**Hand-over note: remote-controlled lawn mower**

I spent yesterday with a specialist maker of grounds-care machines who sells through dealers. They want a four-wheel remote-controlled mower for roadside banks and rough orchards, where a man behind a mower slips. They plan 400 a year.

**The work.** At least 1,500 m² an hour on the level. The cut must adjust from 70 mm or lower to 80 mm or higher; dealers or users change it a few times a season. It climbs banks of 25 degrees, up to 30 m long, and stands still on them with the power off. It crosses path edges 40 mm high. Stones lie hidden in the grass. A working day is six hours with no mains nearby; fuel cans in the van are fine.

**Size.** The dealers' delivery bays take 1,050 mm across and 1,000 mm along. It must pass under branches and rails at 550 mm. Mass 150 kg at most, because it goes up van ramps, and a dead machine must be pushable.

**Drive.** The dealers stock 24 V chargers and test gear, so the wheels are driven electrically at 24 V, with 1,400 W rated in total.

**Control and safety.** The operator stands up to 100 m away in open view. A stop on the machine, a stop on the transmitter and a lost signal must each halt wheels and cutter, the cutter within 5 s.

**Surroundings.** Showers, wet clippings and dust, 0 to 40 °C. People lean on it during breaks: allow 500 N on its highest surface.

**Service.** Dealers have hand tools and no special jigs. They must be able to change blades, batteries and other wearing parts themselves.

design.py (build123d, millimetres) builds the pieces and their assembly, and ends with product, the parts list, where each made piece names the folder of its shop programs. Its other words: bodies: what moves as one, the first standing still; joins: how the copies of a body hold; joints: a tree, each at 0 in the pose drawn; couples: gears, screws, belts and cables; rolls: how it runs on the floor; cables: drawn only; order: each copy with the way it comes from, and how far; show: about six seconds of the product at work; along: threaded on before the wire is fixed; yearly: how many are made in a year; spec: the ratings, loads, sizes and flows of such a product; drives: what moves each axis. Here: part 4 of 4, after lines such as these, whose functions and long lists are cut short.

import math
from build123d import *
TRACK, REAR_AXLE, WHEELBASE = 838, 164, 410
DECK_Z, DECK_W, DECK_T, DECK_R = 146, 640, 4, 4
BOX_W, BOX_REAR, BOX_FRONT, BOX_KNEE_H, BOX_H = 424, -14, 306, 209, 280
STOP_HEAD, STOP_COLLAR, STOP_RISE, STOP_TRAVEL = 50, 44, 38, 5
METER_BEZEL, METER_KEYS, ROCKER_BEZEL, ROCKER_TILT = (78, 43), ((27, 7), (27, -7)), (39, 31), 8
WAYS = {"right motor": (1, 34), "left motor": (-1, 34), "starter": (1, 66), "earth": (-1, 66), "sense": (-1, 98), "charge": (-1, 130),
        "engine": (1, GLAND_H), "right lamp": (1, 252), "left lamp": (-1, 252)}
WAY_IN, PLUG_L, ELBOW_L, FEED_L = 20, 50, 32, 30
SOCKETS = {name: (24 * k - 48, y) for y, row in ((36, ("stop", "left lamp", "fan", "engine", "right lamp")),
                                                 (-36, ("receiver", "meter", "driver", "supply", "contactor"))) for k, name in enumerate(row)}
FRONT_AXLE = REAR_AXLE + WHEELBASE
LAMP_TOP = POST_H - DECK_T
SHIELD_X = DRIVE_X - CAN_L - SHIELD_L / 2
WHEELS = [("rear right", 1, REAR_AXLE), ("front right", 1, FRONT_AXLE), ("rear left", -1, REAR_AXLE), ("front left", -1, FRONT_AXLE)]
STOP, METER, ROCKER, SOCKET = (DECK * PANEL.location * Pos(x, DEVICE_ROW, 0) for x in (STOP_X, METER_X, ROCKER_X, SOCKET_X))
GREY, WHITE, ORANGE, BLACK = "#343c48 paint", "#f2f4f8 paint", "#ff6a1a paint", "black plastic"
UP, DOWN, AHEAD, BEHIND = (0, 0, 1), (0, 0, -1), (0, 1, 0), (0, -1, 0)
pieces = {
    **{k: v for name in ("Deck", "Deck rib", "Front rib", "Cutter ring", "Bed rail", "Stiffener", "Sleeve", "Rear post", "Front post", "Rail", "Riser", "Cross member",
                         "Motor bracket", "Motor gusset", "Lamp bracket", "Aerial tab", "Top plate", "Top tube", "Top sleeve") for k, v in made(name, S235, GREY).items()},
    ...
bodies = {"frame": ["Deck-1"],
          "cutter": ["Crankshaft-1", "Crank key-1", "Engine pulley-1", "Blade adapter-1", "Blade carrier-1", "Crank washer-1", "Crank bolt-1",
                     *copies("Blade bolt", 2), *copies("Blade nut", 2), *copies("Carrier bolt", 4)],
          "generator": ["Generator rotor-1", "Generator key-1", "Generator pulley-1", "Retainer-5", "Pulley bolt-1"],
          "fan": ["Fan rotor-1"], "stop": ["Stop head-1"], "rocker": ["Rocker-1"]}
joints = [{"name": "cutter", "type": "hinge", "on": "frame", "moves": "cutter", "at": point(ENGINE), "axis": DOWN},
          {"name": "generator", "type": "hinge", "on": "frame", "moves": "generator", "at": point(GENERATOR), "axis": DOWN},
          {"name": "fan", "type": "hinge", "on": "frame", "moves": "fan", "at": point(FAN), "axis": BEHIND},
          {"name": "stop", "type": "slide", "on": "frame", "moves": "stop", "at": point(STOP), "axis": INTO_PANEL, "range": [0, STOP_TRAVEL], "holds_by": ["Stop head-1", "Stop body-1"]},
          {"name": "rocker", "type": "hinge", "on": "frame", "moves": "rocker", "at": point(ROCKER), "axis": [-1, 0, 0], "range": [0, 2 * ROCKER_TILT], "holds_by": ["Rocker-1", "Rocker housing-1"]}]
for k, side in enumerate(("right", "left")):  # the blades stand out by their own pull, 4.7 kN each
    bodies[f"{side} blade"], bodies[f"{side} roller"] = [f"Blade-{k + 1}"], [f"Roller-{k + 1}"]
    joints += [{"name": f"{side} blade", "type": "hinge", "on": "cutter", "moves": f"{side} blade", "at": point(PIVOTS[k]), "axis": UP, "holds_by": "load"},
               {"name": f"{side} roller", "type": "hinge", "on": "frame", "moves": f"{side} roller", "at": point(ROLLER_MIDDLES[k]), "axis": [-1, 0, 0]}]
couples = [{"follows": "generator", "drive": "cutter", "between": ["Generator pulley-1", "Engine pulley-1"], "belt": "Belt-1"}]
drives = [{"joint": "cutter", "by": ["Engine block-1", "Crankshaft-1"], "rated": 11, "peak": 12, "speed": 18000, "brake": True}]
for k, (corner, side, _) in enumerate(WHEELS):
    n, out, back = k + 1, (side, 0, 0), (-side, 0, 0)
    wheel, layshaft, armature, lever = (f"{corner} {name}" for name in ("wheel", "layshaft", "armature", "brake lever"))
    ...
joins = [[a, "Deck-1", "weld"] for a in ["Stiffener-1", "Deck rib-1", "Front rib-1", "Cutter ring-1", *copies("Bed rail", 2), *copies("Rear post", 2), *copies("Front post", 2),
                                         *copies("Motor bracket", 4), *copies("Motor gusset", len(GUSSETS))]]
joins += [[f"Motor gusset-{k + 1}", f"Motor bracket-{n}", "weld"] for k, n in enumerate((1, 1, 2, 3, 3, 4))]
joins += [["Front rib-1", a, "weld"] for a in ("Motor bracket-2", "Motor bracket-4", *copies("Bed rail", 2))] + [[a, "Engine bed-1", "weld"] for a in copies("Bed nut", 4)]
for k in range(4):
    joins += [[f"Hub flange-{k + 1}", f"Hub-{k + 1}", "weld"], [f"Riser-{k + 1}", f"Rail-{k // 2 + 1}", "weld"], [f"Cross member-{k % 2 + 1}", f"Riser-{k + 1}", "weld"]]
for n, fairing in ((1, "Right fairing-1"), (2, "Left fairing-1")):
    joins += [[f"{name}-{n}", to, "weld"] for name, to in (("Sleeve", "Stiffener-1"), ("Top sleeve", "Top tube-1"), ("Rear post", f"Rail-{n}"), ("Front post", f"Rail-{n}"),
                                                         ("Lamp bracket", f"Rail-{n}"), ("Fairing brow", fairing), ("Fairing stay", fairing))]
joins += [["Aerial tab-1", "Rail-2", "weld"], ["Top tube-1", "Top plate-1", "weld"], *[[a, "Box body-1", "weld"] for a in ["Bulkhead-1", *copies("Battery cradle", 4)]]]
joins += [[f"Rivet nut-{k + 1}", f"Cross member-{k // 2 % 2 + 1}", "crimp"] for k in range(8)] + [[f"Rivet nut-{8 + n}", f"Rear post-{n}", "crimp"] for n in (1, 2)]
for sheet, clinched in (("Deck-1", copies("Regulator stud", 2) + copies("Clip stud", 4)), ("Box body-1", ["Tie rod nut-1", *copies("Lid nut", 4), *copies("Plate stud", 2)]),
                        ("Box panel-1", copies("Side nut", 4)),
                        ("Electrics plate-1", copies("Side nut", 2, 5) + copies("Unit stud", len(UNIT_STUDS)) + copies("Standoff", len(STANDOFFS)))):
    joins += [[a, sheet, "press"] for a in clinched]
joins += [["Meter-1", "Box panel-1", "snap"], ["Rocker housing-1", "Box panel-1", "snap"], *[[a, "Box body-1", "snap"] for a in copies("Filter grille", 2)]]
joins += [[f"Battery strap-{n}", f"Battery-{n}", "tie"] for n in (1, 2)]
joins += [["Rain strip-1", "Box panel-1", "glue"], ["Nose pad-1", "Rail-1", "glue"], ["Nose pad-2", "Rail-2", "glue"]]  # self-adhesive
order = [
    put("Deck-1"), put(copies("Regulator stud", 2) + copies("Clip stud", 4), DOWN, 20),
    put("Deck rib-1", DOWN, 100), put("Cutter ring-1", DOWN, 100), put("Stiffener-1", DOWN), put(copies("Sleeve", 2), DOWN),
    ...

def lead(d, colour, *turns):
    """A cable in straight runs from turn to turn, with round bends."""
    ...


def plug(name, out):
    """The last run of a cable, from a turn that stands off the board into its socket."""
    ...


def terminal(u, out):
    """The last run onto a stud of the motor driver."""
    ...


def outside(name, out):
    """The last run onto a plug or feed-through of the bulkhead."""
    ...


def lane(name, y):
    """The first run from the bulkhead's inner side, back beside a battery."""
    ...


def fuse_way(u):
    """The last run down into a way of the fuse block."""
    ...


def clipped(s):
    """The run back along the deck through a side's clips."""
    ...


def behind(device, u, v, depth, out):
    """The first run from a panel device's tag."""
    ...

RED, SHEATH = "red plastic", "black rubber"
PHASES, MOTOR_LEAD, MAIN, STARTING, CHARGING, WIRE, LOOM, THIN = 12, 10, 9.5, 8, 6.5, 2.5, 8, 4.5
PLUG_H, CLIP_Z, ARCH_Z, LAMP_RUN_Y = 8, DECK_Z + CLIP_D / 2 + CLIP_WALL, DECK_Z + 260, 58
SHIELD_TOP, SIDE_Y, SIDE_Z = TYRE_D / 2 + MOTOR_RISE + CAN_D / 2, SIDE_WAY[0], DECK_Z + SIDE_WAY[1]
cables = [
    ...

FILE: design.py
    lead(WIRE, RED, *behind(SOCKET, 7, -3, 30, 14), (172, 72, 320), (172, 72, 279), *fuse_way(6)),
    lead(WIRE, BLACK, *behind(SOCKET, -7, -3, 30, 14), (149, 30, 310), (-10, 30, 310), *terminal(-10, 40)),
]
for s, name in ((1, "right"), (-1, "left")):
    cables += [
        lead(MOTOR_LEAD, SHEATH, (s * SHIELD_X, REAR_AXLE, SHIELD_TOP), (s * SHIELD_X, REAR_AXLE, SIDE_Z), (s * SHIELD_X, SIDE_Y + ELBOW_L, SIDE_Z)),
        lead(LOOM, SHEATH, (s * (BOX_W / 2 - WAY_IN), SIDE_Y, SIDE_Z), (s * 160, SIDE_Y, SIDE_Z), *terminal(s * 50, 30)),
        lead(MOTOR_LEAD, SHEATH, *[(s * SHIELD_X, y, SHIELD_TOP + z) for y, z in ((FRONT_AXLE, 0), (FRONT_AXLE, 34), (505, 34))], *clipped(s), *outside(f"{name} motor", 24)),
        lead(LOOM, SHEATH, *lane(f"{name} motor", 20), *terminal(s * 30, 66)),
        lead(THIN, SHEATH, (s * 257, 574, DECK_Z + LAMP_TOP), (s * 257, 574, 375), (s * 257, 350, 375), (s * 220, 340, 368), *outside(f"{name} lamp", 30)),
        lead(THIN, SHEATH, *lane(f"{name} lamp", LAMP_RUN_Y), (SOCKETS[f"{name} lamp"][0], LAMP_RUN_Y, DECK_Z + WAYS[f"{name} lamp"][1]), *plug(f"{name} lamp", 24)),
    ]

product = {
    "name": "Remote-controlled four-wheel lawn mower",
    "yearly": 400,
    "pieces": pieces, "bodies": bodies, "joins": joins, "joints": joints, "couples": couples, "drives": drives, "cables": cables, "order": order,
    "rolls": {"along": AHEAD, "wheels": [[f"{corner} wheel", f"Tyre-{k + 1}"] for k, (corner, _, _) in enumerate(WHEELS)]},
    "show": [{"light": True, "seconds": 0.5}, {"move": {"rocker": 2 * ROCKER_TILT}, "seconds": 0.5},
             {"move": {"cutter": 1440, "fan": 1440, "roll": 700}, "seconds": 3, "steady": True},
             {"move": {"cutter": 2880, "fan": 2880, "roll": 0}, "seconds": 2, "steady": True}, {"move": {"stop": STOP_TRAVEL}, "seconds": 0.5}],
    "spec": {"grams": 110000,
             "size": [950, 863, 472], "volts": 24, "watts": 1400,
             "loads": [{"joint": f"{corner} wheel", "newton_metres": 76} for corner, _, _ in WHEELS] + [{"joint": "cutter", "newton_metres": 12}]},
}
